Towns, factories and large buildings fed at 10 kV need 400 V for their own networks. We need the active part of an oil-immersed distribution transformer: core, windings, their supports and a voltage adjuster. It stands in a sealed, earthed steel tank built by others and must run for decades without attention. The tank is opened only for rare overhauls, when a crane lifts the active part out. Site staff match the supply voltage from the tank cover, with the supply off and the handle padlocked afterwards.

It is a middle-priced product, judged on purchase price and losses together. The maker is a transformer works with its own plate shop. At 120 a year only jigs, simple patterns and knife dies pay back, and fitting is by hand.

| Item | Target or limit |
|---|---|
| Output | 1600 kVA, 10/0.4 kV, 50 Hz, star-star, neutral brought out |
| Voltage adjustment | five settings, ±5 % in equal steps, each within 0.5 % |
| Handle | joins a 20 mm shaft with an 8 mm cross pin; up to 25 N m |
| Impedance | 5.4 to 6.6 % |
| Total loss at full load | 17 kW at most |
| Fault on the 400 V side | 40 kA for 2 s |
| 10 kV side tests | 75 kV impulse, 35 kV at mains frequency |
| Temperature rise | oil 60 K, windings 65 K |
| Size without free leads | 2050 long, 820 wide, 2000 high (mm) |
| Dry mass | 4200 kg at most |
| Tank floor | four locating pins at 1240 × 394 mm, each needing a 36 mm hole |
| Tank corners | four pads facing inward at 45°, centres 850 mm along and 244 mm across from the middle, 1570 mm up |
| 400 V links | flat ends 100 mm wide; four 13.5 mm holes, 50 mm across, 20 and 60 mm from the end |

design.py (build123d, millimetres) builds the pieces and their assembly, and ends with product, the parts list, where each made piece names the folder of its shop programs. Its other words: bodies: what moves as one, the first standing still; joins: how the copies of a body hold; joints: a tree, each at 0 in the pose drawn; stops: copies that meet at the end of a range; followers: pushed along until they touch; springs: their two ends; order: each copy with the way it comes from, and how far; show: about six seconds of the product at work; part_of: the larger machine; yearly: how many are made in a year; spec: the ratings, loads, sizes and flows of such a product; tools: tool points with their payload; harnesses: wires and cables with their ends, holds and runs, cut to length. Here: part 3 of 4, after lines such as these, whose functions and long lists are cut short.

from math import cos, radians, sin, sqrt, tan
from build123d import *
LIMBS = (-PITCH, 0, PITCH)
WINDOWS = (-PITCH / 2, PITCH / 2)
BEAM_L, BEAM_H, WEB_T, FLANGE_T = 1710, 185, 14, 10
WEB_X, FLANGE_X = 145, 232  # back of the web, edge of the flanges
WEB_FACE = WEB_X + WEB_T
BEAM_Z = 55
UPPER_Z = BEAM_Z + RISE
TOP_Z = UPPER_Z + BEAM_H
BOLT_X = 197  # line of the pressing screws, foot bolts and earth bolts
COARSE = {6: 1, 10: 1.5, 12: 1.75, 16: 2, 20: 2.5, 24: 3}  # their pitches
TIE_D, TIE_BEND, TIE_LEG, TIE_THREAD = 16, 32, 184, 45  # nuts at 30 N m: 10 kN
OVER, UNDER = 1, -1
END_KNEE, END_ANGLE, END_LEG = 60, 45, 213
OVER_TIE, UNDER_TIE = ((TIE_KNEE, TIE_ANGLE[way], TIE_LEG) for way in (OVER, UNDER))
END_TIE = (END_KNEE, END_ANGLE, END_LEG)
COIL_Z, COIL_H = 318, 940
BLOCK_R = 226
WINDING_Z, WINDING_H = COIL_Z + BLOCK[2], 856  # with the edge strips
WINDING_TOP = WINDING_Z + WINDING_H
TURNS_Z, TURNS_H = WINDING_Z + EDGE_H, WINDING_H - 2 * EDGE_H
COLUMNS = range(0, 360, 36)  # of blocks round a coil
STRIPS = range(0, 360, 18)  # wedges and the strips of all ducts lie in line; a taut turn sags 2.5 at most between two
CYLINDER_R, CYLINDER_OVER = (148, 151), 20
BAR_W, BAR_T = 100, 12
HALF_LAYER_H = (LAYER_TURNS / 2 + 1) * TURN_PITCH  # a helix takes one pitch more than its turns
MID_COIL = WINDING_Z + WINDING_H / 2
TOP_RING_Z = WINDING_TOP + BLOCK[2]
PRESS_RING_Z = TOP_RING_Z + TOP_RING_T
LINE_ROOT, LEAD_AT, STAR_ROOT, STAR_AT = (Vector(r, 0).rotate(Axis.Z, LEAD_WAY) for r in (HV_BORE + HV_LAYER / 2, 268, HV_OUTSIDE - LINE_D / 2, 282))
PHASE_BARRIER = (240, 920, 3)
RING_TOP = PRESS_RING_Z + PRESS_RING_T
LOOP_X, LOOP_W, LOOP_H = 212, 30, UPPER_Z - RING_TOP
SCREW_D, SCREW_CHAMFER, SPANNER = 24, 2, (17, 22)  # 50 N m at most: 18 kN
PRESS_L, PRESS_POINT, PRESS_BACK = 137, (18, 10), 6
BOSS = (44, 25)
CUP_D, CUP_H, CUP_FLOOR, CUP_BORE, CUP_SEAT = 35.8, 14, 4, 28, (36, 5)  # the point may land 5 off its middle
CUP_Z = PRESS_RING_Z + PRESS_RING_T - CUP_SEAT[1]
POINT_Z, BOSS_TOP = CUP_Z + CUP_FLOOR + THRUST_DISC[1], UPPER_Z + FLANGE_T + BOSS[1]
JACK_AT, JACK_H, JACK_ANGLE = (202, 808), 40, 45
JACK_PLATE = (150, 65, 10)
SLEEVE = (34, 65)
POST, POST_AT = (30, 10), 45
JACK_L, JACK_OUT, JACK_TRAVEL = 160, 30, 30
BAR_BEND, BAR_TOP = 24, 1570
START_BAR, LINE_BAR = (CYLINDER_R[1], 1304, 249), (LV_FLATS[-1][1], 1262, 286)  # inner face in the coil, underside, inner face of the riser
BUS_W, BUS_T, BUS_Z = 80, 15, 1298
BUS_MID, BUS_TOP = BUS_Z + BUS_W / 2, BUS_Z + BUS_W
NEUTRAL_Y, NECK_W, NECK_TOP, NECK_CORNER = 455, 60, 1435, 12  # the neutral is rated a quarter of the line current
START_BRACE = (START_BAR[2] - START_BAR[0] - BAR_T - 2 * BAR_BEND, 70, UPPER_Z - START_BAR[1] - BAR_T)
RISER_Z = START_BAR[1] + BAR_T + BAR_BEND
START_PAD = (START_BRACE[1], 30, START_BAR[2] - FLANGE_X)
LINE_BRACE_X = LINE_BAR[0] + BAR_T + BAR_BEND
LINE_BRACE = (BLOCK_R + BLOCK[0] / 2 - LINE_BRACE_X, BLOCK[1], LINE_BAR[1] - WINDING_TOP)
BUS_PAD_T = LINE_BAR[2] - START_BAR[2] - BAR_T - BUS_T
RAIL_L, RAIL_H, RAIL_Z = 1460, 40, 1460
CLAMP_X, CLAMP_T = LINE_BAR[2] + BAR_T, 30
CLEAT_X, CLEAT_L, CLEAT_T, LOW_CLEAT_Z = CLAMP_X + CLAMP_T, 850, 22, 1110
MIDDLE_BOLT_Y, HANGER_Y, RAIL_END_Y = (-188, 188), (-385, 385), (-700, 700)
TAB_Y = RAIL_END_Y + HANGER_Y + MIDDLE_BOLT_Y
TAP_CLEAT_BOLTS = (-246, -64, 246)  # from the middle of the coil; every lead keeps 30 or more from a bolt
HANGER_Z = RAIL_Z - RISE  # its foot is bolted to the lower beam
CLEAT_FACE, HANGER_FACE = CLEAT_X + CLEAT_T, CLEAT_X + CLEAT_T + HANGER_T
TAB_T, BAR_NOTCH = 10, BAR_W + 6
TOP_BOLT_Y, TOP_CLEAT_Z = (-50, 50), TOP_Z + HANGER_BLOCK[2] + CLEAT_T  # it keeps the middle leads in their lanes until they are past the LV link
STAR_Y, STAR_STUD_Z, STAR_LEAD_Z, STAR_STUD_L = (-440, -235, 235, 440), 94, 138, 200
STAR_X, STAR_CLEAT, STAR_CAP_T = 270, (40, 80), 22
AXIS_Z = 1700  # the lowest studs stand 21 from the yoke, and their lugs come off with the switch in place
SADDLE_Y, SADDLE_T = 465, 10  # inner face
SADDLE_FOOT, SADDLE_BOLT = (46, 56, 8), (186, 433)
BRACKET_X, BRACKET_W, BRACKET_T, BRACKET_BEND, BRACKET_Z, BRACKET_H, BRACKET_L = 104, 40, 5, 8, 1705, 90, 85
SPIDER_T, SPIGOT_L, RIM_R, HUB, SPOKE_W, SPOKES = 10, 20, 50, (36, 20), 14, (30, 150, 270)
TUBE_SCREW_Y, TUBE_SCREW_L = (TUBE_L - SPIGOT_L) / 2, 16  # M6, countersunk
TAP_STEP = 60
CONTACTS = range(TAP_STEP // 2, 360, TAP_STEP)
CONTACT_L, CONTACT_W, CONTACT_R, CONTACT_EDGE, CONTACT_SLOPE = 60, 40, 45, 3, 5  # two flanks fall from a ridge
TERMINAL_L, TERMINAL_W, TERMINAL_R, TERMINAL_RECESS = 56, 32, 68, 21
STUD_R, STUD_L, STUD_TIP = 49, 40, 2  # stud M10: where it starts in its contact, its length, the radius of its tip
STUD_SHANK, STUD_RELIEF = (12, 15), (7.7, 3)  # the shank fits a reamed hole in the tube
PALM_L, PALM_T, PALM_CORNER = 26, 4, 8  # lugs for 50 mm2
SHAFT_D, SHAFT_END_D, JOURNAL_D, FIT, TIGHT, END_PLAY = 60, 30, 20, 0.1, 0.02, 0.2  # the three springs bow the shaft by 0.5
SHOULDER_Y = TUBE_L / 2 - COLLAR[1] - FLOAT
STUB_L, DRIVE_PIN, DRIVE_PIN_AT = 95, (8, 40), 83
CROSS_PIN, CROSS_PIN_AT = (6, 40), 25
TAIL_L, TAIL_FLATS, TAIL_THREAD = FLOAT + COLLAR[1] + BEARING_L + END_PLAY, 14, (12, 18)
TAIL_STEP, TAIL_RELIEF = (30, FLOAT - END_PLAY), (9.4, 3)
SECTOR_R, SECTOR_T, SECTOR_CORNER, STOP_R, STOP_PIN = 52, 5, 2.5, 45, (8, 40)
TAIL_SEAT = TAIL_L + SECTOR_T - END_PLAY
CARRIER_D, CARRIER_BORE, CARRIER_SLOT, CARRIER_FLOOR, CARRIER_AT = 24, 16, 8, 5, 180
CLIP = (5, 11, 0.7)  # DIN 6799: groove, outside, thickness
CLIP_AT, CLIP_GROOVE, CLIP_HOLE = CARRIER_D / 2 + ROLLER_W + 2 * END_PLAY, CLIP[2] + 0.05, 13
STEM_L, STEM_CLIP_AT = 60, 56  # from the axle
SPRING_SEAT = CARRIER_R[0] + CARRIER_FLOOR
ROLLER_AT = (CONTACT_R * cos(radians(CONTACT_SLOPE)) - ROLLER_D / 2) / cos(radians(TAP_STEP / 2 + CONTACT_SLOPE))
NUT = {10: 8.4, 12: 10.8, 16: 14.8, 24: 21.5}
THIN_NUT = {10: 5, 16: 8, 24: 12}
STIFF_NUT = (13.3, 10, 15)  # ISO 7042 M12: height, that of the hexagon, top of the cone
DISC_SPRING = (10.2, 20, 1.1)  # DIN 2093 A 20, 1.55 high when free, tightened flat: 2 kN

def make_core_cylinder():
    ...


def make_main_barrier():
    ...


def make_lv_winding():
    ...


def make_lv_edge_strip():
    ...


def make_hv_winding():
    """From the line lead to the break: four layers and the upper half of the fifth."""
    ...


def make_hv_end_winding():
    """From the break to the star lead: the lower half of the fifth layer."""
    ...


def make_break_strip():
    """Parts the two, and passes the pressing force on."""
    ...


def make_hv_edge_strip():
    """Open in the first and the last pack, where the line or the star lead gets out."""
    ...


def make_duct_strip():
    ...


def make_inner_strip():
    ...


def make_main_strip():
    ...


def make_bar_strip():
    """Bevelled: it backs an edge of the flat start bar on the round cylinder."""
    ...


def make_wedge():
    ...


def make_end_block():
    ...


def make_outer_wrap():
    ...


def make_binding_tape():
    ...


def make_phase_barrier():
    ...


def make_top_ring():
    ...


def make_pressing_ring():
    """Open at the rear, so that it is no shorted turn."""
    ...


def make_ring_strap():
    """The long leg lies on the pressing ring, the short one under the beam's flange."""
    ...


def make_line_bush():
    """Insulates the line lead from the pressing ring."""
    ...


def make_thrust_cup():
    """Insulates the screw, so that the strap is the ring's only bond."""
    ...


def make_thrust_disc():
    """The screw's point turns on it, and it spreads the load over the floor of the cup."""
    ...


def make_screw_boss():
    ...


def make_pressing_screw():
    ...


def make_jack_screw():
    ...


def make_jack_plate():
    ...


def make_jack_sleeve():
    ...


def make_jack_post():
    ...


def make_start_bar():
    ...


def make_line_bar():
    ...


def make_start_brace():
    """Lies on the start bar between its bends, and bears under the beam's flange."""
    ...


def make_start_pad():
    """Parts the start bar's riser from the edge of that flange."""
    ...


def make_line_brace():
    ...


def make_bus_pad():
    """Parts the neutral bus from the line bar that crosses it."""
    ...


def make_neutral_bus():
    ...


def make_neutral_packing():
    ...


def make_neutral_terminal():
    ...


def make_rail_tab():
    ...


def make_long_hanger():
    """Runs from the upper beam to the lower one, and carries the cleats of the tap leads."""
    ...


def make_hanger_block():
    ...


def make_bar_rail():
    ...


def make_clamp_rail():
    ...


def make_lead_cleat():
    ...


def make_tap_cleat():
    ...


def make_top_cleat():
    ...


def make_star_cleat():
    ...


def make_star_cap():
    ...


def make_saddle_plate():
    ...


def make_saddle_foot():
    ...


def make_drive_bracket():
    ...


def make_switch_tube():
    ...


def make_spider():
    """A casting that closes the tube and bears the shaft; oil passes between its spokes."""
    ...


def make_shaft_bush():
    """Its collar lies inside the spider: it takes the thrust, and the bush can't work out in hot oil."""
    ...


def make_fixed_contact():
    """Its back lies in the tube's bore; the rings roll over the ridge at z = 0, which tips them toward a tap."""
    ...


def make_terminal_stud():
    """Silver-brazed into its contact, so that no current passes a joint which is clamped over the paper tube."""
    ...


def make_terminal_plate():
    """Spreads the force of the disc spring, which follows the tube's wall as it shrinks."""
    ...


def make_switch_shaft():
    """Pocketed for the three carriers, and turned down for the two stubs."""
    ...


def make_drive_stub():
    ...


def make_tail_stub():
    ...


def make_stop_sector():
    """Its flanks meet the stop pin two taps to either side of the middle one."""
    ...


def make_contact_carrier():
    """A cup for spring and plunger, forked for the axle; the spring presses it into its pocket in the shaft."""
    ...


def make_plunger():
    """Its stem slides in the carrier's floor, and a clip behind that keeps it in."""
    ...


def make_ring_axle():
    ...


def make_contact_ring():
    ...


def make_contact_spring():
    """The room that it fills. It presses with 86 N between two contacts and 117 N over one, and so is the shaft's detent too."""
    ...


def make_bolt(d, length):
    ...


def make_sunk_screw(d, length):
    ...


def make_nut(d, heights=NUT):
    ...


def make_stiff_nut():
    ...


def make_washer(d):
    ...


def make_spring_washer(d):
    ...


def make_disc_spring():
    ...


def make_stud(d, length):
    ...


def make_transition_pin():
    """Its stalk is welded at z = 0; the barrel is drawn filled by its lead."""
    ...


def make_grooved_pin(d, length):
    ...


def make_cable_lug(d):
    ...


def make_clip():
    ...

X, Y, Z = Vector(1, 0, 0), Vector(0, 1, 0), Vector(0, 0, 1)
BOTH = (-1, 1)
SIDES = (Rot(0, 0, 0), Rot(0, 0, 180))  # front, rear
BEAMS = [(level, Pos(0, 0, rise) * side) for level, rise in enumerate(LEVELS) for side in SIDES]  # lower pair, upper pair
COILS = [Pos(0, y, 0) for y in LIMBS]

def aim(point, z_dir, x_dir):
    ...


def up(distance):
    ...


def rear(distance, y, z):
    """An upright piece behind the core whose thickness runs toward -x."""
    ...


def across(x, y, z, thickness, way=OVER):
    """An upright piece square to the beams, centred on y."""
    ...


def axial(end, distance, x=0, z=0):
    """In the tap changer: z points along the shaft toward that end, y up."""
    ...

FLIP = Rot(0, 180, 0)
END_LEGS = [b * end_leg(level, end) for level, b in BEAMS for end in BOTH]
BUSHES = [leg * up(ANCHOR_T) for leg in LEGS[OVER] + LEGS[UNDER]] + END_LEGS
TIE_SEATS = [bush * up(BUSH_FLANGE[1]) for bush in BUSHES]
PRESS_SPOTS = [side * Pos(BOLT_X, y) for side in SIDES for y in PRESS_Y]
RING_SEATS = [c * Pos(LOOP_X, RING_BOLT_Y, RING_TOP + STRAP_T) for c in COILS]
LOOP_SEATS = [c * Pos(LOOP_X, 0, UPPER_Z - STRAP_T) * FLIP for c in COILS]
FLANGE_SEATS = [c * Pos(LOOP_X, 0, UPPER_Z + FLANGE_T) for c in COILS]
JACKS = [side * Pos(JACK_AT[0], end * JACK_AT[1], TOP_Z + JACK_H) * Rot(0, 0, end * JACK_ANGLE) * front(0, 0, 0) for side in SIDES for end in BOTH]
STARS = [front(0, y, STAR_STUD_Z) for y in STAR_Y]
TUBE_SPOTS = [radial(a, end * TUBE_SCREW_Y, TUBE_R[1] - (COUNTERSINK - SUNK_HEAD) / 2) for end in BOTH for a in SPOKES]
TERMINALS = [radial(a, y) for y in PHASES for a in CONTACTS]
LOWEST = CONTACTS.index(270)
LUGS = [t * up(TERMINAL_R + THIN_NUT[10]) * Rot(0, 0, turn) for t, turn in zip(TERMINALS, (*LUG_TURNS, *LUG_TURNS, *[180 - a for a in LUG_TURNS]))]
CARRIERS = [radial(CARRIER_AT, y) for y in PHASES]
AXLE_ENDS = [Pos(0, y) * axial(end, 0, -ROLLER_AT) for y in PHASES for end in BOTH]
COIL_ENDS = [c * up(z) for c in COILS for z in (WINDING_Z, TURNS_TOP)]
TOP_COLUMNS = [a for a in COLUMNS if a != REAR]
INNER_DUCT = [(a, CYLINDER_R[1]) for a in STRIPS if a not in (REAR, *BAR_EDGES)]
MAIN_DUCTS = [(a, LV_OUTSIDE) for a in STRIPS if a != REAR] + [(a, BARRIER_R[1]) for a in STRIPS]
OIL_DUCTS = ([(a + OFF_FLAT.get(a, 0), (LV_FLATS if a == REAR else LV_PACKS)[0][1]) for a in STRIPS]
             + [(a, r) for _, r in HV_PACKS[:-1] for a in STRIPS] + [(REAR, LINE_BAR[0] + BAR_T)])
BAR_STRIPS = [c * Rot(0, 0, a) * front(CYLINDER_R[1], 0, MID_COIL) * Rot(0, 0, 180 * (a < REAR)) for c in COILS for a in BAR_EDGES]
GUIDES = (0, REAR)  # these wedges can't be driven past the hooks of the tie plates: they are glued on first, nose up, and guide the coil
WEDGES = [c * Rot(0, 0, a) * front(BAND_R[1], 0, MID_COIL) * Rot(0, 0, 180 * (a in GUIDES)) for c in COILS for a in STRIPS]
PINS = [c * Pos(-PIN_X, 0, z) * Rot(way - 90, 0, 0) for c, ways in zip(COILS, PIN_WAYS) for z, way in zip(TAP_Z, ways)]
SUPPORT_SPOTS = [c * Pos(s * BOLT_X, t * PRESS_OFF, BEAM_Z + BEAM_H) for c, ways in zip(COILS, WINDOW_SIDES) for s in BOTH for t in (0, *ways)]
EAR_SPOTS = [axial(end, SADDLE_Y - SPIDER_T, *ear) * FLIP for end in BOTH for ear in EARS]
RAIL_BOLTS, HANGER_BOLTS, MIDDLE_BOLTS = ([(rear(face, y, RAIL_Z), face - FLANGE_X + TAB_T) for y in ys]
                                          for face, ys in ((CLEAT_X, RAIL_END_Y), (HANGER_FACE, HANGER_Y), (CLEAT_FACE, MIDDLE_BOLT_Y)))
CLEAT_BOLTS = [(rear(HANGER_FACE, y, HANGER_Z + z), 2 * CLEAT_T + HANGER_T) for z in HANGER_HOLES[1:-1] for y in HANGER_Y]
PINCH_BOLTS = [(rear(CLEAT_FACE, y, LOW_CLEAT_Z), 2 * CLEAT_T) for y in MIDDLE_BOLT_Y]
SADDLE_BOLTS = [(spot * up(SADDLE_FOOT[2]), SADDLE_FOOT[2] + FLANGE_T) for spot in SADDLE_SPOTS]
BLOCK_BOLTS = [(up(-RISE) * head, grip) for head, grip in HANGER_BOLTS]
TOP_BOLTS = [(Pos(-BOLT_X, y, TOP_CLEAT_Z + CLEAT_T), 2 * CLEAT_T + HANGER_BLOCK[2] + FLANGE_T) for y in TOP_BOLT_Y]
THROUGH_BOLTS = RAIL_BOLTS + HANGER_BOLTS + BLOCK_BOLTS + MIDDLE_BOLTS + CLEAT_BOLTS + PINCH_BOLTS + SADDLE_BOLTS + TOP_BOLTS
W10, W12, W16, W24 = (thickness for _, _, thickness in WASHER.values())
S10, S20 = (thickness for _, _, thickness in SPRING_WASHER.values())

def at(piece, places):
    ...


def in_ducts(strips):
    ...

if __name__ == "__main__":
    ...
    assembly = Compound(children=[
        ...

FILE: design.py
        *at(make_end_block(), [c * Rot(0, 0, a) * Pos(BLOCK_R, 0, COIL_Z) for c in COILS for a in COLUMNS]),  # End block
        *at(make_end_block(), [c * Rot(0, 0, a) * Pos(BLOCK_R, 0, WINDING_TOP) for c in COILS for a in TOP_COLUMNS]),  # End block
        *at(make_core_cylinder(), [c * up(WINDING_Z - CYLINDER_OVER) for c in COILS]),  # Core cylinder
        *at(make_lv_winding(), [c * up(TURNS_Z) for c in COILS]),  # LV winding
        *at(make_lv_edge_strip(), COIL_ENDS),  # LV edge strip
        *at(make_main_barrier(), [c * up(WINDING_Z) for c in COILS]),  # Main barrier
        *at(make_transition_pin(), PINS),  # Transition pin
        *at(make_hv_winding(), [c * up(TURNS_Z) for c in COILS]),  # HV winding
        *at(make_hv_end_winding(), [c * up(TURNS_Z) for c in COILS]),  # HV end winding
        *at(make_break_strip(), [c * up(TURNS_Z + HALF_LAYER_H) for c in COILS]),  # Break strip
        *at(make_hv_edge_strip(), COIL_ENDS),  # HV edge strip
        *at(make_inner_strip(), in_ducts(INNER_DUCT)),  # Inner strip
        *at(make_bar_strip(), BAR_STRIPS),  # Bar strip
        *at(make_main_strip(), in_ducts(MAIN_DUCTS)),  # Main strip
        *at(make_duct_strip(), in_ducts(OIL_DUCTS)),  # Duct strip
        *at(make_outer_wrap(), [c * up(COIL_Z) for c in COILS]),  # Outer wrap
        *at(make_binding_tape(), [c * up(COIL_Z) for c in COILS]),  # Binding tape
        *at(make_wedge(), WEDGES),  # Wedge
        *at(make_wedge(), [aim((0, y + s * PHASE_BARRIER[2] / 2, MID_COIL), s * Y, -s * X) for y in WINDOWS for s in BOTH]),  # Wedge
        *at(make_phase_barrier(), [across(0, y, MID_COIL, PHASE_BARRIER[2]) for y in WINDOWS]),  # Phase barrier
        *at(make_top_ring(), [c * up(TOP_RING_Z) for c in COILS]),  # Top ring
        *at(make_pressing_ring(), [c * up(PRESS_RING_Z) for c in COILS]),  # Pressing ring
        *at(make_line_bush(), [c * Pos(LEAD_AT) * up(TOP_RING_Z) for c in COILS]),  # Line bush
        *at(make_ring_strap(), [c * Pos(LOOP_X, 0, RING_TOP) for c in COILS]),  # Ring strap
        *at(make_spring_washer(10), RING_SEATS + LOOP_SEATS + FLANGE_SEATS),  # Bond washer
        *at(make_bolt(10, 16), [seat * up(S10) for seat in RING_SEATS]),  # Ring bolt
        *at(make_bolt(10, 30), [seat * up(S10) for seat in LOOP_SEATS]),  # Bond bolt
        *at(make_nut(10), [seat * up(S10) for seat in FLANGE_SEATS]),  # Bond nut

        *at(make_thrust_cup(), [spot * up(CUP_Z) for spot in PRESS_SPOTS]),  # Thrust cup
        *at(make_thrust_disc(), [spot * up(CUP_Z + CUP_FLOOR) for spot in PRESS_SPOTS]),  # Thrust disc
        *at(make_screw_boss(), [spot * up(UPPER_Z + FLANGE_T) for spot in PRESS_SPOTS]),  # Screw boss
        *at(make_pressing_screw(), [spot * up(POINT_Z) for spot in PRESS_SPOTS]),  # Pressing screw
        *at(make_nut(24, THIN_NUT), [spot * up(BOSS_TOP) for spot in PRESS_SPOTS]),  # Lock nut
        *at(make_jack_plate(), [jack * up(-JACK_PLATE[2]) for jack in JACKS]),  # Jack plate
        *at(make_jack_sleeve(), [jack * up(-JACK_PLATE[2] - SLEEVE[1]) for jack in JACKS]),  # Jack sleeve
        *at(make_jack_post(), [jack * aim((-POST[1] / 2, -(JACK_H + SLEEVE[0] / 2) / 2, -POST_AT), X, Z) for jack in JACKS]),  # Jack post
        *at(make_jack_screw(), [jack * up(JACK_OUT) * FLIP for jack in JACKS]),  # Jack screw
        *at(make_washer(24), JACKS),  # Jack washer
        *at(make_nut(24), [jack * up(W24) for jack in JACKS]),  # Jack nut

        *at(make_start_bar(), [c * Pos(-START_BAR[0], 0, WINDING_Z) for c in COILS]),  # Start bar
        *at(make_line_bar(), [c * Pos(-LINE_BAR[0], 0, WINDING_Z) for c in COILS]),  # Line bar
        *at(make_start_brace(), [c * Pos(BAR_BEND + START_BRACE[0] / 2 - START_BAR[2], 0, START_BAR[1] + BAR_T) for c in COILS]),  # Start brace
        *at(make_start_pad(), [rear(FLANGE_X, y, RISER_Z + START_PAD[1] / 2) for y in LIMBS]),  # Start pad
        *at(make_line_brace(), [c * Pos(-LINE_BRACE_X - LINE_BRACE[0] / 2, 0, WINDING_TOP) for c in COILS]),  # Line brace
        rear(START_BAR[2] + BAR_T, 0, BUS_MID) * make_neutral_bus(),  # Neutral bus-1
        *at(make_bus_pad(), [rear(LINE_BAR[2] - BUS_PAD_T, y, BUS_MID) for y in LIMBS]),  # Bus pad
        rear(LINE_BAR[2] - BUS_PAD_T, NEUTRAL_Y, BUS_MID) * make_neutral_packing(),  # Neutral packing-1
        rear(LINE_BAR[2], NEUTRAL_Y, BUS_Z) * make_neutral_terminal(),  # Neutral terminal-1
        *at(make_rail_tab(), [rear(FLANGE_X - TAB_T, y, z) for z, ys in ((RAIL_Z, TAB_Y), (HANGER_Z, HANGER_Y)) for y in ys]),  # Rail tab
        rear(FLANGE_X, 0, RAIL_Z) * make_bar_rail(),  # Bar rail-1
        rear(CLAMP_X, 0, RAIL_Z) * make_clamp_rail(),  # Clamp rail-1
        *at(make_lead_cleat(), [*[rear(CLEAT_FACE, 0, z) * FLIP for z in (RAIL_Z, LOW_CLEAT_Z)], rear(CLEAT_X - CLEAT_T, 0, LOW_CLEAT_Z)]),  # Lead cleat
        *at(make_tap_cleat(), [rear(CLEAT_X, y, MID_COIL) * Rot(0, 0, 90) * Rot(turn, 0, 0) * up(-CLEAT_T) for y in HANGER_Y for turn in (0, 180)]),  # Tap cleat
        *at(make_long_hanger(), [rear(CLEAT_FACE, y, HANGER_Z) for y in HANGER_Y]),  # Long hanger
        *at(make_hanger_block(), [rear(FLANGE_X, y, HANGER_Z) for y in HANGER_Y]),  # Hanger block
        *at(make_hanger_block(), [Pos(-BOLT_X, y, TOP_Z) for y in TOP_BOLT_Y]),  # Hanger block
        *at(make_top_cleat(), [Pos(-BOLT_X, 0, TOP_CLEAT_Z) * Rot(0, 0, 90) * Rot(turn, 0, 0) * up(-CLEAT_T) for turn in (0, 180)]),  # Top cleat
        *at(make_bolt(12, 130), [head * up(W12) for head, _ in RAIL_BOLTS]),  # Rail bolt
        *at(make_bolt(12, 180), [head * up(W12) for head, _ in HANGER_BOLTS]),  # Hanger bolt
        *at(make_bolt(12, 180), [head * up(W12) for head, _ in BLOCK_BOLTS]),  # Block bolt
        *at(make_bolt(12, 150), [head * up(W12) for head, _ in MIDDLE_BOLTS]),  # Middle bolt
        *at(make_bolt(12, 100), [head * up(W12) for head, _ in CLEAT_BOLTS]),  # Cleat bolt
        *at(make_bolt(12, 65), [head * up(W12) for head, _ in PINCH_BOLTS]),  # Pinch bolt
        *at(make_bolt(12, 40), [head * up(W12) for head, _ in SADDLE_BOLTS]),  # Saddle bolt
        *at(make_bolt(12, 200), [head * up(W12) for head, _ in TOP_BOLTS]),  # Top bolt
        *at(make_washer(12), [place for head, grip in THROUGH_BOLTS for place in (head, head * FLIP * up(grip))]),  # Washer M12
        *at(make_stiff_nut(), [head * FLIP * up(grip + W12) for head, grip in THROUGH_BOLTS]),  # Nut M12
        *at(make_stud(10, STAR_STUD_L), [star * up(WEB_X + STAR_STUD_L) for star in STARS]),  # Star stud
        *at(make_star_cleat(), [star * up(WEB_FACE) for star in STARS]),  # Star cleat
        *at(make_star_cap(), [star * up(STAR_X + STAR_CAP_T) * FLIP for star in STARS]),  # Star cap
        *at(make_washer(10), [star * up(STAR_X + STAR_CAP_T) for star in STARS]),  # Star washer
        *at(make_nut(10), [star * up(STAR_X + STAR_CAP_T + W10) for star in STARS]),  # Star nut
        *at(make_nut(10, THIN_NUT), [star * up(STAR_X + STAR_CAP_T + W10 + NUT[10]) for star in STARS]),  # Star lock nut

        *at(make_saddle_plate(), [axial(end, SADDLE_Y, z=TOP_Z - AXIS_Z) for end in BOTH]),  # Saddle plate
        *at(make_saddle_foot(), [side * Pos(s * SADDLE_BOLT[0], -SADDLE_Y, TOP_Z) for side in SIDES for s in BOTH]),  # Saddle foot
        Pos(BRACKET_X, -SADDLE_Y - SADDLE_T - BRACKET_T, BRACKET_Z + BRACKET_H) * Rot(0, 0, 90) * make_drive_bracket(),  # Drive bracket-1
        axial(-1, 0) * make_switch_tube(),  # Switch tube-1
        *at(make_spider(), [axial(end, SADDLE_Y) for end in BOTH]),  # Spider
        *at(make_shaft_bush(), [axial(end, SADDLE_Y - SPIDER_T) for end in BOTH]),  # Shaft bush
        *at(make_sunk_screw(6, TUBE_SCREW_L), TUBE_SPOTS),  # Tube screw
        *at(make_spring_washer(10), EAR_SPOTS),  # Ear washer
        *at(make_bolt(10, 25), [spot * up(S10) for spot in EAR_SPOTS]),  # Ear bolt
        *at(make_fixed_contact(), [t * up(CONTACT_R) for t in TERMINALS]),  # Fixed contact
        *at(make_terminal_plate(), [t * up(TERMINAL_R) for t in TERMINALS]),  # Terminal plate
        *at(make_terminal_stud(), [t * up(STUD_R) for t in TERMINALS]),  # Terminal stud
        *at(make_disc_spring(), [t * up(TERMINAL_R - DISC_SPRING[2]) for t in TERMINALS]),  # Terminal washer
        *at(make_nut(10, THIN_NUT), [t * up(TERMINAL_R) for t in TERMINALS]),  # Terminal nut
        *at(make_cable_lug(10), LUGS),  # Cable lug
        *at(make_spring_washer(10), [lug * up(PALM_T) for lug in LUGS]),  # Lug washer
        *at(make_nut(10), [lug * up(PALM_T + S10) for lug in LUGS]),  # Lug nut
        axial(1, SADDLE_Y - SPIDER_T, z=-STOP_R) * make_grooved_pin(*STOP_PIN),  # Stop pin-1
        axial(-1, 0) * make_switch_shaft(),  # Switch shaft-1
        axial(-1, SHOULDER_Y) * make_drive_stub(),  # Drive stub-1
        axial(1, SHOULDER_Y) * make_tail_stub(),  # Tail stub-1
        Pos(0, -SHOULDER_Y - DRIVE_PIN_AT, AXIS_Z - DRIVE_PIN[1] / 2) * make_grooved_pin(*DRIVE_PIN),  # Drive pin-1
        *at(make_grooved_pin(*CROSS_PIN), [Pos(0, y, AXIS_Z - CROSS_PIN[1] / 2) for y in (CROSS_PIN_AT - SHOULDER_Y, SHOULDER_Y - CROSS_PIN_AT)]),  # Cross pin
        axial(1, SHOULDER_Y + TAIL_L) * make_stop_sector(),  # Stop sector-1
        axial(1, SHOULDER_Y + TAIL_L + SECTOR_T) * make_washer(12),  # Tail washer-1
        axial(1, SHOULDER_Y + TAIL_L + SECTOR_T + W12) * make_stiff_nut(),  # Tail nut-1
        *at(make_contact_carrier(), CARRIERS),  # Contact carrier
        *at(make_contact_spring(), [c * up(SPRING_SEAT) for c in CARRIERS]),  # Contact spring
        *at(make_plunger(), [c * up(ROLLER_AT) for c in CARRIERS]),  # Plunger
        *at(make_ring_axle(), AXLE_ENDS[::2]),  # Ring axle
        *at(make_contact_ring(), [end * up(CARRIER_D / 2 + END_PLAY) for end in AXLE_ENDS]),  # Contact ring
        *at(make_clip(), [end * up(CLIP_AT) * Rot(0, 0, -90) for end in AXLE_ENDS]),  # Axle clip
        *at(make_clip(), [c * up(ROLLER_AT - STEM_CLIP_AT - CLIP[2]) for c in CARRIERS]),  # Stem clip
    ])


# ================================================================ Product
def one(piece, k):
    """The copy number k, counted from 0."""
    return f"{piece}-{k + 1}"


def lot(piece, count, k=0, skip=0):
    """The k-th lot of so many copies."""
    return [one(piece, skip + k * count + i) for i in range(count)]


def heading(place):
    return Plane(place).z_dir


def put(copies, way=None, travel=0):
    step = {"put": [copies] if isinstance(copies, str) else copies}
    return step | {"from": way, "travel": travel} if travel else step


def led(copies, *moves):
    return put(copies) | {"path": moves}


def wound(copies):
    return put(copies) | {"in_place": "wound"}


def group(name, steps):
    return {"group": name, "steps": steps}


def joined(kind, base, copies):
    return [[copy, base, kind] for copy in copies]


def thread(male, d, start, end):
    return {"male": male, "d": d, "pitch": COARSE[d], "from": start, "to": end}


OXIDE, PHOSPHATE, PAPER, BOARD = "#5e2a27 paint", "#77736e steel", "#dcc3a0 paper", "#8a5a3c paper"
STEEL, CORE_STEEL = "mild steel S235", "grain-oriented electrical steel"

MADE = [
    (CORE_STEEL, "#5d5560 paint", "Yoke, Top yoke, Outer limb, Centre limb"),
    ("structural steel S355", OXIDE, "Lower web, Foot flange, Coil flange, Upper web, Pressing flange, Top flange, Lower doubler, Upper doubler, Rib, End rib, "
                                     "Lifting lug, Over anchor, Under anchor, Over cheek, Under cheek, End anchor, End tie, End shoe, "
                                     "Foot, Jack plate, Rail tab, Drive bracket"),
    ("structural steel S690", OXIDE, "Tie plate, Tie lug"),
    ("structural steel S355", PHOSPHATE, "Over tie, Under tie, Thrust disc"),
    (STEEL, OXIDE, "Foot block, Spacer pin, End saddle, Pressing ring, Screw boss, Jack sleeve, Jack post, Saddle plate, Saddle foot"),
    (STEEL, PHOSPHATE, "Stop sector"),
    ("steel C45", PHOSPHATE, "Pressing screw, Jack screw, Drive stub, Tail stub"),
    ("steel C45", "tin", "Bonding bush"),
    ("steel C45", "steel", "Ring axle"),
    ("bronze CuSn12", "bronze", "Shaft bush"),
    ("spring steel", "blackened steel", "Contact spring"),
    ("aluminium winding", PAPER, "LV winding, HV winding, HV end winding"),
    ("aluminium 1350", "aluminium", "Start bar, Neutral bus, Neutral packing"),
    ("aluminium 1350", "tin", "Line bar, Neutral terminal"),
    ("aluminium A356", "#45484f paint", "Spider"),
    ("copper ETP", "silver", "Contact ring, Fixed contact"),
    ("copper ETP", "tin", "Earth strap, Ring strap"),
    ("brass C360", "brass", "Plunger"),
    ("brass C360", "silver", "Terminal stud"),
    ("brass C360", "tin", "Terminal plate"),
    ("insulation winding", PAPER, "Outer wrap, Core cylinder, Main barrier, LV edge strip, HV edge strip, Break strip"),
    ("insulation winding", "#efe6bd fabric", "Binding tape, Limb band, Line bush"),
    ("insulation winding", "#7a3d1e plastic", "Switch tube"),
    ("insulation winding", "#7c756c paper", "Tie sleeve, End sleeve"),
    ("pressboard", BOARD, "Limb liner, Clamp liner, Yoke shield, End pad, Phase barrier"),
    ("laminated pressboard", BOARD, "Duct strip, Inner strip, Main strip, Wedge, End block, Bottom ring, Top ring, Foot pad, Tie pad, Yoke packing, "
                                    "Line brace, Bus pad, Bar strip"),
    ("densified wood", "walnut", "Yoke spacer, Joint spacer, Coil support, End support, Start brace, Start pad"),
    ("beech", "beech", "Bar rail, Clamp rail, Lead cleat, Tap cleat, Top cleat, Long hanger, Hanger block, Step rod, Thick step rod"),
    ("beech", "#7a3a2c paint", "Star cleat, Star cap"),
    ("G10 laminate", "#d9d6c4 plastic", "Tie bush, Switch shaft, Contact carrier"),
    ("G10 laminate", "#6b4a3c plastic", "Thrust cup"),
]
BOUGHT = {  # steel bolts and studs are of class 8.8
    "Earth bolt": "ISO4017 M12x45", "Strap bolt": "ISO4017 M12x30", "Earth washer": "ISO7089 M12", "Earth nut": "ISO4032 M12",
    "Foot bolt": "ISO4017 M20x45", "Tie washer": "ISO7089 M16", "Tie nut": "ISO4032 M16", "Tie lock nut": "ISO4035 M16",
    "Lock nut": "ISO4035 M24", "Jack washer": "ISO7089 M24", "Jack nut": "ISO4032 M24",
    "Rail bolt": "ISO4017 M12x130", "Hanger bolt": "ISO4017 M12x180", "Block bolt": "ISO4017 M12x180", "Middle bolt": "ISO4017 M12x150",
    "Cleat bolt": "ISO4017 M12x100", "Pinch bolt": "ISO4017 M12x65", "Saddle bolt": "ISO4017 M12x40", "Washer M12": "ISO7089 M12",
    "Star stud": f"ROD M10x{STAR_STUD_L}", "Star washer": "ISO7089 M10", "Star nut": "ISO4032 M10", "Star lock nut": "ISO4035 M10",
    "Top bolt": "ISO4017 M12x200", "Ring bolt": "ISO4017 M10x16", "Bond bolt": "ISO4017 M10x30", "Bond nut": "ISO4032 M10",
    "Tube screw": "ISO10642 M6x16", "Ear bolt": "ISO4017 M10x25",
    "Terminal nut": "ISO4035 M10", "Lug nut": "ISO4032 M10",
    "Tail washer": "ISO7089 M12", "Axle clip": "DIN6799 5", "Stem clip": "DIN6799 5",
}
OTHER_BOUGHT = [  # what is ordered, material, finish, grams
    ("tubular cable lug 50 mm2 M10", "copper", "tin", 30, "Cable lug"),
    ("tubular cable lug 50 mm2 M12", "copper", "tin", 30, "Earth lug"),
    ("friction-welded transition pin: aluminium stalk 12 x 100, copper crimp barrel for 50 mm2", "aluminium 1350", "aluminium", 55, "Transition pin"),
    ("disc spring washer DIN 2093 A 20", "spring steel", "blackened steel", 2, "Terminal washer"),
    ("conical spring washer DIN 6796 M10", "spring steel", "blackened steel", 6, "Lug washer, Ear washer, Bond washer"),
    ("conical spring washer DIN 6796 M20", "spring steel", "blackened steel", 49, "Foot washer"),
    ("all-metal lock nut ISO 7042 M12", "steel", PHOSPHATE, 18, "Nut M12, Tail nut"),
    ("all-metal lock nut ISO 7042 M12", "steel", "zinc steel", 18, "Earth lock nut"),
    ("grooved pin ISO 8740 6x40", "steel", "steel", 9, "Cross pin"),
    ("grooved pin ISO 8740 8x40", "steel", "steel", 16, "Drive pin, Stop pin"),
]


def tie_threads(knee, angle, leg):
    ends = [Vector(knee, 0) + Vector(length, 0).rotate(Axis.Z, -angle) for length in (leg, leg - TIE_THREAD)]
    return [thread(True, TIE_D, *[(s * p.X, p.Y, 0) for p in ends]) for s in BOTH]


THREADS = {
    "Over tie": tie_threads(*OVER_TIE),
    "Under tie": tie_threads(*UNDER_TIE),
    "End tie": tie_threads(*END_TIE),
    "Pressing screw": [thread(True, SCREW_D, Z * PRESS_POINT[1], Z * (PRESS_L - SPANNER[1]))],
    "Screw boss": [thread(False, SCREW_D, Z * 0, Z * BOSS[1])],
    "Jack screw": [thread(True, SCREW_D, Z * 0, Z * (JACK_L - SPANNER[1]))],
    "Jack sleeve": [thread(False, SCREW_D, Z * 0, Z * SLEEVE[1])],
    "Terminal stud": [thread(True, 10, Z * (STUD_SHANK[1] + STUD_RELIEF[1]), Z * STUD_L)],
    "Lower web": [thread(False, 10, *[(y, STAR_STUD_Z - BEAM_Z, z) for z in (0, WEB_T)]) for y in STAR_Y],
    "Tail stub": [thread(True, TAIL_THREAD[0], Z * (TAIL_SEAT + TAIL_RELIEF[1]), Z * (TAIL_SEAT + TAIL_THREAD[1]))],
} | dict.fromkeys(("Nut M12", "Tail nut", "Earth lock nut"), [thread(False, 12, Z * 0, Z * STIFF_NUT[0])])
pieces = {name: {"folder": name.lower().replace(" ", "_"), "material": material, "finish": finish} for material, finish, names in MADE for name in names.split(", ")}
pieces |= {name: {"bought": size} for name, size in BOUGHT.items()}
pieces |= {name: dict(zip(("bought", "material", "finish", "grams"), row)) for *row, names in OTHER_BOUGHT for name in names.split(", ")}
for name, threads in THREADS.items():
    pieces[name]["threads"] = threads
for name in BOUGHT:
    if name.startswith(("Foot", "Tie", "Lock", "Jack", "Rail", "Hanger", "Block", "Middle", "Cleat", "Pinch", "Saddle", "Top", "Washer", "Ear bolt", "Tail")):
        pieces[name]["finish"] = PHOSPHATE
for name in ("Terminal nut", "Lug nut"):
    pieces[name] |= {"material": "brass", "finish": "brass"}
for name in ("Earth strap", "Ring strap"):
    pieces[name]["flexible"] = True

# ---- Joins. Welds are MAG fillets on steel, and TIG on the aluminium bars and tap tails; solder is a silver braze.
# Glue is casein on board, epoxy on metal, and the cured resin of tapes and layer paper.
N, BLOCKS = len(STRIPS), len(COLUMNS)
LIMB_COPIES = ("Outer limb-1", "Centre limb-1", "Outer limb-2")
WEBS = lot("Lower web", 2) + lot("Upper web", 2)
FLANGES = {OVER: lot("Coil flange", 2) + lot("Top flange", 2), UNDER: lot("Foot flange", 2) + lot("Pressing flange", 2)}
TIE_COPIES = lot("Over tie", 4) + lot("Under tie", 4)
TIE_ENDS = [(first + i, first + 3 - i) for first in range(0, len(BUSHES), 4) for i in range(2)]  # each one's front and rear leg
DOUBLER_COPIES = [lot(piece, 2, k) for piece in ("Lower doubler", "Upper doubler") for k in range(2)]
FOOT_BLOCKS = (["Foot block-1", "Foot block-4"], ["Foot block-2", "Foot block-3"])
SUPPORTS = (lot("Coil support", 4) + lot("Yoke packing", 2) + ["End support-1"],
            lot("Coil support", 6, skip=4) + lot("Yoke packing", 4, skip=2),
            lot("Coil support", 4, skip=10) + lot("Yoke packing", 2, skip=6) + ["End support-2"])


def coil_strips(k):
    """The strips of a coil, duct by duct from the core outward."""
    main, oil = lot("Main strip", len(MAIN_DUCTS), k), lot("Duct strip", len(OIL_DUCTS), k)
    return lot("Inner strip", len(INNER_DUCT), k) + lot("Bar strip", 2, k), oil[:N], main[:-N] + oil[-1:], main[-N:], oil[N:2 * N], oil[2 * N:3 * N]


def wedges(k, guides):
    return [copy for copy, a in zip(lot("Wedge", N, k), STRIPS) if (a in GUIDES) == guides]


joins = []
for k, name in enumerate(WEBS):
    ribs = lot("Rib", 4, k) + lot("End rib", 2, k - 2) * (k > 1)
    joins += joined("weld", name, [FLANGES[OVER][k], FLANGES[UNDER][k], *ribs, *DOUBLER_COPIES[k], one("Tie lug", k), *lot("End anchor", 2, k), *lot("Spacer pin", 2, k)])
    joins += joined("weld", FLANGES[OVER][k], ribs + lot("Over cheek", 4, k)) + joined("weld", FLANGES[UNDER][k], ribs + lot("Under cheek", 4, k))
    liners, spacers = lot("Clamp liner", 3, k), lot("Yoke spacer", 2, k)
    joins += joined("glue", spacers[0], liners[:2]) + joined("glue", spacers[1], liners[1:]) + [[*pair, "glue"] for pair in zip(lot("Joint spacer", 3, k), liners)]
    joins += joined("glue", one("End tie", k), [one("End sleeve", leg) for leg in TIE_ENDS[k]])
    joins += [[one("End pad", k), one("End saddle", k), "glue"]] + joined("weld", one("End shoe", k), [one("End saddle", k), one("End tie", k)])
for k, name in enumerate(TIE_COPIES):
    joins += joined("glue", name, [one("Tie sleeve", leg) for leg in TIE_ENDS[k]])
    joins += joined("weld", one("Over anchor", k), lot("Over cheek", 2, k)) + joined("weld", one("Under anchor", k), lot("Under cheek", 2, k))
for k in range(6):
    joins += joined("weld", one("Tie plate", k), lot("Tie lug", 2, k, len(BEAMS))) + joined("glue", one("Limb liner", k), [one("Tie plate", k), LIMB_COPIES[k % 3]])
    joins += joined("glue", one("Limb band", k % 3), lot("Step rod", 4, k) + lot("Thick step rod", 2, k))
for k in range(4):
    joins += joined("weld", one("Jack sleeve", k), [one("Jack plate", k), one("Jack post", k)])
for k in range(2):
    joins += joined("weld", one("Top flange", k), lot("Lifting lug", 2, k) + lot("Jack plate", 2, k) + lot("Jack post", 2, k))
    joins += joined("weld", one("Pressing flange", k), lot("Screw boss", 6, k))
    joins += joined("glue", one("Coil flange", k), [one("Coil support", i) for i, spot in enumerate(SUPPORT_SPOTS) if (spot.position.X < 0) == k])
    joins += joined("weld", one("Foot", k), FOOT_BLOCKS[k]) + joined("glue", one("Foot", k), [one("Foot pad", k)])
    joins += joined("weld", one("Saddle plate", k), lot("Saddle foot", 2, k)) + joined("press", one("Spider", k), [one("Shaft bush", k)])
    joins += joined("glue", ("Yoke-1", "Top yoke-1")[k], lot("Tie pad", 4, k))
    joins += joined("glue", one("Phase barrier", k), lot("Wedge", 2, k, 3 * N))
    joins += [[one("Wedge", 3 * N + 2 * k + i), one("Binding tape", k + i), "glue"] for i in range(2)]
for k in range(3):
    lv, hv, hv_end = one("LV winding", k), one("HV winding", k), one("HV end winding", k)
    strips, edges = coil_strips(k), lot("HV edge strip", 2, k)
    joins += joined("glue", one("Limb band", k), [LIMB_COPIES[k], *wedges(k, guides=True)])
    joins += joined("glue", one("Bottom ring", k), SUPPORTS[k]) + joined("glue", one("Top ring", k), [one("Line bush", k)])
    joins += joined("weld", lv, [one("Start bar", k), one("Line bar", k)])
    joins += joined("glue", one("Core cylinder", k), lot("Wedge", N, k) + strips[0])
    joins += joined("glue", lv, lot("LV edge strip", 2, k) + strips[0][:-2] + strips[1] + strips[2][:-1])
    joins += joined("glue", one("Main barrier", k), strips[2] + strips[3])
    joins += joined("glue", hv, [one("Outer wrap", k), one("Break strip", k), *edges, *strips[3], *strips[4], *strips[5]])
    joins += joined("glue", hv_end, [one("Outer wrap", k), one("Break strip", k), edges[0], *strips[5]])
    joins += [[part, pin, "weld"] for i, part in enumerate((hv_end, hv)) for pin in lot("Transition pin", 3, 2 * k + i)]
    joins += joined("glue", edges[0], lot("End block", BLOCKS, k)) + joined("glue", edges[1], lot("End block", BLOCKS - 1, k, 3 * BLOCKS))
    joins += joined("glue", one("Outer wrap", k), [one("Binding tape", k), one("Break strip", k), *edges])
    joins += joined("glue", one("Start bar", k), [one("Start brace", k), one("Start pad", k)]) + [[one("Line brace", k), one("HV edge strip", 2 * k + 1), "glue"]]
joins += joined("weld", "Top flange-2", lot("Rail tab", 6)) + joined("weld", "Coil flange-2", lot("Rail tab", 2, skip=6))
joins += [[one("Terminal stud", k), one("Fixed contact", k), "solder"] for k in range(len(TERMINALS))]
joins += joined("glue", "Switch shaft-1", lot("Contact carrier", 3))
# The tube screws and star studs are locked by epoxy in their threads; only the threads are listed
joins += joined("weld", "Neutral bus-1", [*lot("Start bar", 3), "Neutral packing-1"]) + joined("glue", "Neutral bus-1", lot("Bus pad", 3))
# The grooved cross pins grip their stubs too; only their hold in the shaft is listed
joins += joined("press", "Switch shaft-1", lot("Cross pin", 2)) + [[one("Ring axle", k), one("Plunger", k), "press"] for k in range(3)]
joins += [["Neutral terminal-1", "Neutral packing-1", "weld"], ["Drive bracket-1", "Saddle plate-1", "weld"], ["Yoke shield-1", "Top yoke-1", "glue"],
          ["Drive pin-1", "Drive stub-1", "press"], ["Stop pin-1", "Spider-2", "press"]]


# ---- Order of assembly
def beam_weldment(k):
    """End anchors and bosses are welded on while the plates lie flat; then flanges and ribs, from the middle outward."""
    out = -X if k % 2 else X
    steps = [put(WEBS[k]), put([one("Tie lug", k), *DOUBLER_COPIES[k]], -out, 20), put(lot("End anchor", 2, k), out, 100), put(lot("Spacer pin", 2, k), -out, 30),
             put(FLANGES[OVER][k], Z, 20)]
    if k < 2:
        steps += [put(FLANGES[UNDER][k], -Z, 20), put(lot("Rib", 4, k), out, 100)]
    else:
        steps += [group(f"bossed flange {k - 1}", [put(FLANGES[UNDER][k]), put(lot("Screw boss", 6, k - 2), Z, 20)]), put(f"@bossed flange {k - 1}", -Z, 40),
                  put(lot("Rib", 4, k) + lot("End rib", 2, k - 2), out, 100), put(lot("Lifting lug", 2, k - 2), Z, 20)]
        for j in (2 * k - 4, 2 * k - 3):
            steps += [group(f"jack bracket {j + 1}", [put(one("Jack plate", j)), put(one("Jack sleeve", j), -heading(JACKS[j]), 20), put(one("Jack post", j), -Z, 30)]),
                      put(f"@jack bracket {j + 1}", Z, 120)]
    steps += [put(lot("Over cheek", 4, k), Z, 20), put(lot("Over anchor", 2, k), Z, 80),
              put(lot("Under cheek", 4, k), -Z, 20), put(lot("Under anchor", 2, k), -Z, 60)]
    if k % 2:
        steps += [put(lot("Rail tab", 6) if k == 3 else lot("Rail tab", 2, skip=6), out, 20)]
    return group(f"beam {k + 1}", steps)


def sleeved_ties(level, way):
    """The two ties over or under a yoke get their sleeves, and are laid on their pads."""
    steps, first = [], 2 * level + 4 * (way == UNDER)
    for k in (first, first + 1):
        sleeves = [put(one("Tie sleeve", leg), heading(BUSHES[leg]), TIE_LEG) for leg in TIE_ENDS[k]]
        steps += [group(f"tie {k + 1}", [put(TIE_COPIES[k]), *sleeves]), put(f"@tie {k + 1}", way * Z, 60)]
    return steps


def clamp_yoke(level):
    """Liners, ties and both beams of one yoke, and the nuts that draw them together."""
    near, far = 2 * level, 2 * level + 1
    steps = [put(lot("Tie pad", 2, near), Z, 20), *([put(lot("Clamp liner", 6, 1)[k::3], Z, 140) for k in range(3)] if level else [put(lot("Tie pad", 2, far), -Z, 10)]),
             *[put(lot("Yoke spacer", 2, k) + lot("Joint spacer", 3, k), out, 30) for k, out in ((near, X), (far, -X))],
             beam_weldment(far), led(f"@beam {far + 1}", -X * 14, Z * 300)]
    for k, out in ((near, -Y), (far, Y)):
        sleeves = [put(one("End sleeve", leg), heading(END_LEGS[leg]), END_LEG) for leg in TIE_ENDS[k]]
        steps += [group(f"end tie {k + 1}", [put(one("End saddle", k)), put(one("End shoe", k), out, 50), put(one("End tie", k), out, 200), put(one("End pad", k), Z, 80), *sleeves]),
                  led(f"@end tie {k + 1}", (X + out) * 85, out * 200)]
    steps += sleeved_ties(level, UNDER) * (level == 0)
    steps += [beam_weldment(near), put(f"@beam {near + 1}", X, 85), *sleeved_ties(level, OVER)]
    for k in [8 * kind + 4 * level + i for kind in range(3) for i in range(4)]:
        way = heading(TIE_SEATS[k])
        if k < 2 * len(TIE_COPIES):
            away = (-Z * 55, -X * 200) * (k >= 2 * len(TIE_COPIES) - 2)  # under the neutral bus
        else:
            away = out_of_beam(TIE_SEATS[k].position)
        steps += [led(one("Bonding bush" if k % 2 else "Tie bush", k // 2), way * 51, *away)]
        steps += [led(one(piece, k), way * travel, *away) for piece, travel in (("Tie washer", 35), ("Tie nut", 32), ("Tie lock nut", 18))]
    return steps


def out_of_beam(place):
    """The last moves of a small part in a beam's mouth: out past the flange, along the LV bars, and away."""
    x, y = X * (1 if place.X > 0 else -1), Y * (1 if place.Y > 0 else -1)
    return x * 20, y * 80, x * 200


def coil(k):
    """The LV foil is welded to its bars and wound on a mandrel; the rest is wound over it, and the wrap over the glued end blocks.
    As the winder reaches a tap, he bends its tail out, fuses the ends of all its strands into one head and welds the pin's stalk to that,
    with a chill clamp on tail and stalk; he tapes the tail before he winds on.
    The coil is lowered over its limb onto the flat bottom ring, and wedged."""
    strips = [put(duct, -Z, 900) for duct in coil_strips(k)]
    lower_pins, upper_pins = (put(lot("Transition pin", 3, 2 * k + i), -X, 20) for i in range(2))
    # The core cylinder goes on the mandrel first, and the strips and the line bar are wound in; here they are slid in afterwards
    return [
        group(f"bottom insulation {k + 1}", [put(one("Bottom ring", k)), put(SUPPORTS[k], -Z, 20)]), put(f"@bottom insulation {k + 1}", Z, 1400),
        group(f"coil {k + 1}", [put(one("Start bar", k)), wound(one("LV winding", k)), put(one("Line bar", k), -X, 60), wound(lot("LV edge strip", 2, k)),
                                *strips[:2], put(one("Core cylinder", k), -Z, 920), strips[2], wound(one("Main barrier", k)), strips[3],
                                wound(one("HV winding", k)), upper_pins, *strips[4:], wound(one("HV end winding", k)), lower_pins,
                                wound(one("Break strip", k)), wound(lot("HV edge strip", 2, k)), put(one("Line brace", k), -X, 100),
                                put(lot("End block", BLOCKS, k), -Z, 30), put(lot("End block", BLOCKS - 1, k, 3 * BLOCKS), Z, 30),
                                wound(one("Outer wrap", k)), wound(one("Binding tape", k))]),
        *[put(guide, out, 20) for guide, out in zip(wedges(k, guides=True), (X, -X))], put(f"@coil {k + 1}", Z, 1300), put(wedges(k, guides=False), Z, 1300),
        put(one("Top ring", k), Z, 400), put(one("Pressing ring", k), Z, 400), put(one("Line bush", k), Z, 100),
    ]


def through_bolts(piece, bolts, way, length, exits):
    """exits: how each nut and its washer get clear once off the bolt."""
    first = THROUGH_BOLTS.index(bolts[0])
    steps = [put(lot("Washer M12", 2 * len(exits), skip=2 * first)[::2], way, 10), put(lot(piece, len(exits)), way, length)]
    for k, moves in enumerate(exits, first):
        steps += [led(one("Washer M12", 2 * k + 1), -way * 26, *moves), led(one("Nut M12", k), -way * 24, *moves)]
    return steps


def fixed_contact(k):
    """Brazed to its stud and plated, led in along the tube and pushed out through its hole."""
    way, end = heading(TERMINALS[k]), Y if k >= len(CONTACTS) else -Y
    return [group(f"contact {k + 1}", [put(one("Fixed contact", k)), put(one("Terminal stud", k), way, 15)]), led(f"@contact {k + 1}", -way * 35, end * 500)]


def bridge(k):
    """Spring and plunger are clipped into their carrier, and get their rings."""
    steps = [put(one("Contact carrier", k)), put(one("Contact spring", k), -X, 60),
             group(f"plunger {k + 1}", [put(one("Plunger", k)), put(one("Ring axle", k), Y, 45)]), put(f"@plunger {k + 1}", -X, 70), put(one("Stem clip", k), -Y, 25),
             put(one("Contact ring", 2 * k), -Y, 20), put(one("Contact ring", 2 * k + 1), Y, 20), put(lot("Axle clip", 2, k), Z, 25)]
    return [group(f"carrier {k + 1}", steps), put(f"@carrier {k + 1}", -X, 60)]


def terminals(angle_no, *stack_up):
    """The same contact of all three phases."""
    way = heading(TERMINALS[angle_no])
    return [put([one(piece, angle_no + k * len(CONTACTS)) for k in range(3)], way, travel) for piece, travel in stack_up]


def lugs(angle_no):
    """Each comes crimped on its lead. The lowest go in flat over the yoke, and an open spanner reaches their nuts from the front."""
    steps = terminals(angle_no, ("Cable lug", 17), ("Lug washer", 13), ("Lug nut", 11))
    exits = {LOWEST: [(-X * 150,), (X * 150,), (X * 150,)], LOWEST - 1: [(-X * 30, Z * 200)] * 3}.get(angle_no)
    return [led(step["put"], step["from"] * step["travel"], *moves) for step, moves in zip(steps, exits)] if exits else steps


rotor_steps = [
    put("Switch shaft-1"), put("Drive stub-1", -Y, 50), put("Tail stub-1", Y, 50), put(lot("Cross pin", 2), Z, 50),
    *[step for k in range(3) for step in bridge(k)],
]
switch_steps = [
    put("Switch tube-1"),
    *[step for phase in (1, 0, 2) for k in range(len(CONTACTS)) for step in fixed_contact(phase * len(CONTACTS) + k)],
    *[step for k in range(len(CONTACTS)) for step in terminals(k, ("Terminal plate", 30), ("Terminal washer", 25), ("Terminal nut", 25))],
    group("drive bearing", [put("Spider-1"), put("Shaft bush-1", Y, 60)]), put("@drive bearing", -Y, 30),
    group("rotor", rotor_steps), put("@rotor", Y, 1050),
    group("tail bearing", [put("Spider-2"), put("Shaft bush-2", -Y, 60), put("Stop pin-1", Y, 40)]), put("@tail bearing", Y, 90),
    *[put(lot("Tube screw", 6)[k::3], heading(TUBE_SPOTS[k]), 20) for k in range(len(SPOKES))],
    put("Stop sector-1", Y, 30), put("Tail washer-1", Y, 25), put("Tail nut-1", Y, 20), put("Drive pin-1", Z, 40),
]
order = [
    put("Yoke-1"), put(list(LIMB_COPIES), Z, 300),  # stacked sheet by sheet lying flat, and stood up once clamped
    *[put(one("Clamp liner", k), out, 20) for k, out in enumerate([X] * 3 + [-X] * 3)],
    put(lot("Limb liner", 3), X, 20), put(lot("Limb liner", 3, 1), -X, 20),
    *[step for k, out in enumerate([X] * 3 + [-X] * 3) for step in (group(f"tie plate {k + 1}", [put(one("Tie plate", k)), put(lot("Tie lug", 2, k, len(BEAMS)), out, 20)]), put(f"@tie plate {k + 1}", out, 20))],
    *[put(lot("Step rod", 12, k) + lot("Thick step rod", 6, k), out, 120) for k, out in enumerate((X, -X))], wound(lot("Limb band", 3)),
    *clamp_yoke(0),
    *[step for k in range(2) for step in (group(f"foot {k + 1}", [put(one("Foot", k)), put(FOOT_BLOCKS[k], Z, 20), put(one("Foot pad", k), Z, 50)]), put(f"@foot {k + 1}", -Z, 110))],
    *[step for k, out in enumerate((X, -X)) for step in (put(lot("Foot washer", 2, k), out, 80), led(lot("Foot bolt", 2, k), Z * 48, out * 80))],
    *[step for k in range(3) for step in coil(k)],
    *[step for k in range(2) for step in (group(f"barrier {k + 1}", [put(one("Phase barrier", k)), put(one("Wedge", 3 * N + 2 * k), -Y, 10), put(one("Wedge", 3 * N + 2 * k + 1), Y, 10)]), put(f"@barrier {k + 1}", Z, 1000))],
    group("neutral", [put("Neutral bus-1"), put("Neutral packing-1", -X, 20), put("Neutral terminal-1", -X, 20)]), put("@neutral", Z, 300),
    put(lot("Bus pad", 3), Z, 300), put(lot("Start brace", 3), Z, 100),
    put(lot("Thrust cup", 12), Z, 20), put(lot("Thrust disc", 12), Z, 20),
    # The upper yoke is laced in a few sheets at a time with the earth strap, and its pads, lower ties and shield follow; here they go on as one
    group("upper yoke", [put("Top yoke-1"), put("Earth strap-1", Z, 90), put(lot("Tie pad", 2, 3), -Z, 10), *sleeved_ties(1, UNDER), put("Yoke shield-1", Z, 10)]), put("@upper yoke", Z, 320),
    *clamp_yoke(1),
    led("Earth bolt-1", -Z * 53, X * 80), led("Strap bolt-1", -Z * 48, -X * 200), put(lot("Earth washer", 2), Z, 40), put("Earth nut-1", Z, 40),
    put("Earth lug-1", Z, 30), put("Earth washer-3", Z, 25), put(lot("Earth lock nut", 2), Z, 25),
    *[step for k, out in enumerate((X, -X)) for step in (led(lot("Pressing screw", 6, k), Z * 97, out * 62), led(lot("Lock nut", 6, k), Z * 48, out * 62))],
    put(lot("Ring strap", 3), X, 100), *[put(lot("Bond washer", 3, k), X, 100) for k in range(3)],
    led(lot("Ring bolt", 3), Z * 18, X * 100), led(lot("Bond bolt", 3), -Z * 32, X * 100), led(lot("Bond nut", 3), Z * 16, X * 100),
    *[put(one(piece, k), heading(jack), travel) for k, jack in enumerate(JACKS) for piece, travel in (("Jack screw", JACK_L), ("Jack washer", 40), ("Jack nut", 40))],
    group("drive saddle", [put("Saddle plate-1"), put(lot("Saddle foot", 2), Y, 20), put("Drive bracket-1", Z, 30)]), put("@drive saddle", Z, 100),
    group("tail saddle", [put("Saddle plate-2"), put(lot("Saddle foot", 2, 1), -Y, 20)]), put("@tail saddle", Z, 100),
    *through_bolts("Saddle bolt", SADDLE_BOLTS, Z, 45, [(X * s * 70, Z * 200) for s in 2 * BOTH]),
    put(lot("Start pad", 3), Z, 250),
    put("Bar rail-1", Z, 150), put("Clamp rail-1", -X, 20), *through_bolts("Rail bolt", RAIL_BOLTS, -X, 135, [(Y * end * 60, -X * 200) for end in BOTH]),
    group("tap changer", switch_steps), led("@tap changer", Z * 70, -X * 20, Z * 200),
    *[led(lot(piece, 2, k), way * 100, Z * 150) for k, way in enumerate((Y, -Y)) for piece in ("Ear washer", "Ear bolt")],
    put(lot("Hanger block", 2, 1), Z, 20), put("Top cleat-1", Z, 20), put(["Lead cleat-3", *lot("Tap cleat", 4)[::2]], -X, 20),
    *[step for k in range(len(CONTACTS)) for step in lugs(k)],
    put("Top cleat-2", Z, 20), *through_bolts("Top bolt", TOP_BOLTS, Z, 205, [(-X * 60, Z * 300)] * 2),
    put(lot("Lead cleat", 2) + lot("Tap cleat", 4)[1::2], -X, 20),
    put(lot("Hanger block", 2), -X, 20), put(lot("Long hanger", 2), -X, 20),
    *through_bolts("Hanger bolt", HANGER_BOLTS, -X, 185, [(Z * 42 - Y * end * 40, -X * 75, Z * 300) for end in BOTH]),
    *through_bolts("Middle bolt", MIDDLE_BOLTS, -X, 155, [(-Z * 50, -X * 250)] * 2),
    *through_bolts("Cleat bolt", CLEAT_BOLTS, -X, 105, [(-Y * end * 60, -X * 200) for end in len(TAP_CLEAT_BOLTS) * BOTH] + [(Z * 60, Y * end * 60, -X * 200) for end in BOTH]),
    *through_bolts("Block bolt", BLOCK_BOLTS, -X, 185, [(Y * end * 60, -X * 200) for end in BOTH]),
    *through_bolts("Pinch bolt", PINCH_BOLTS, -X, 70, [(-Z * 60, -X * 200)] * 2),
    put(lot("Star stud", 4), X, 20), put(lot("Star cleat", 4), X, 200), put(lot("Star cap", 4), X, 90), put(lot("Star washer", 4), X, 65), put(lot("Star nut", 4), X, 65), put(lot("Star lock nut", 4), X, 65),
]

# ---- What moves
bodies = {"frame": [], "rotor": ["Switch shaft-1", "Drive stub-1", "Tail stub-1", "Drive pin-1", "Stop sector-1", "Tail washer-1", "Tail nut-1",
                                 *lot("Cross pin", 2), *lot("Contact carrier", 3), *lot("Contact spring", 3)]}
# All six rings hold a tap by dropping between two contacts; one ring and one contact are named
# Within 2 degrees of midway the rings can balance on a ridge, so the handle on the cover padlocks only on a tap
joints = [{"name": "tap", "type": "hinge", "on": "frame", "moves": "rotor", "at": Z * AXIS_Z, "axis": Y, "range": [-2 * TAP_STEP, 2 * TAP_STEP],
           "holds_by": ["Contact ring-1", "Fixed contact-3"]}]
stops = [{"joint": "tap", "at": s * 2 * TAP_STEP, "between": ["Stop sector-1", "Stop pin-1"]} for s in BOTH]
followers, springs = [], []
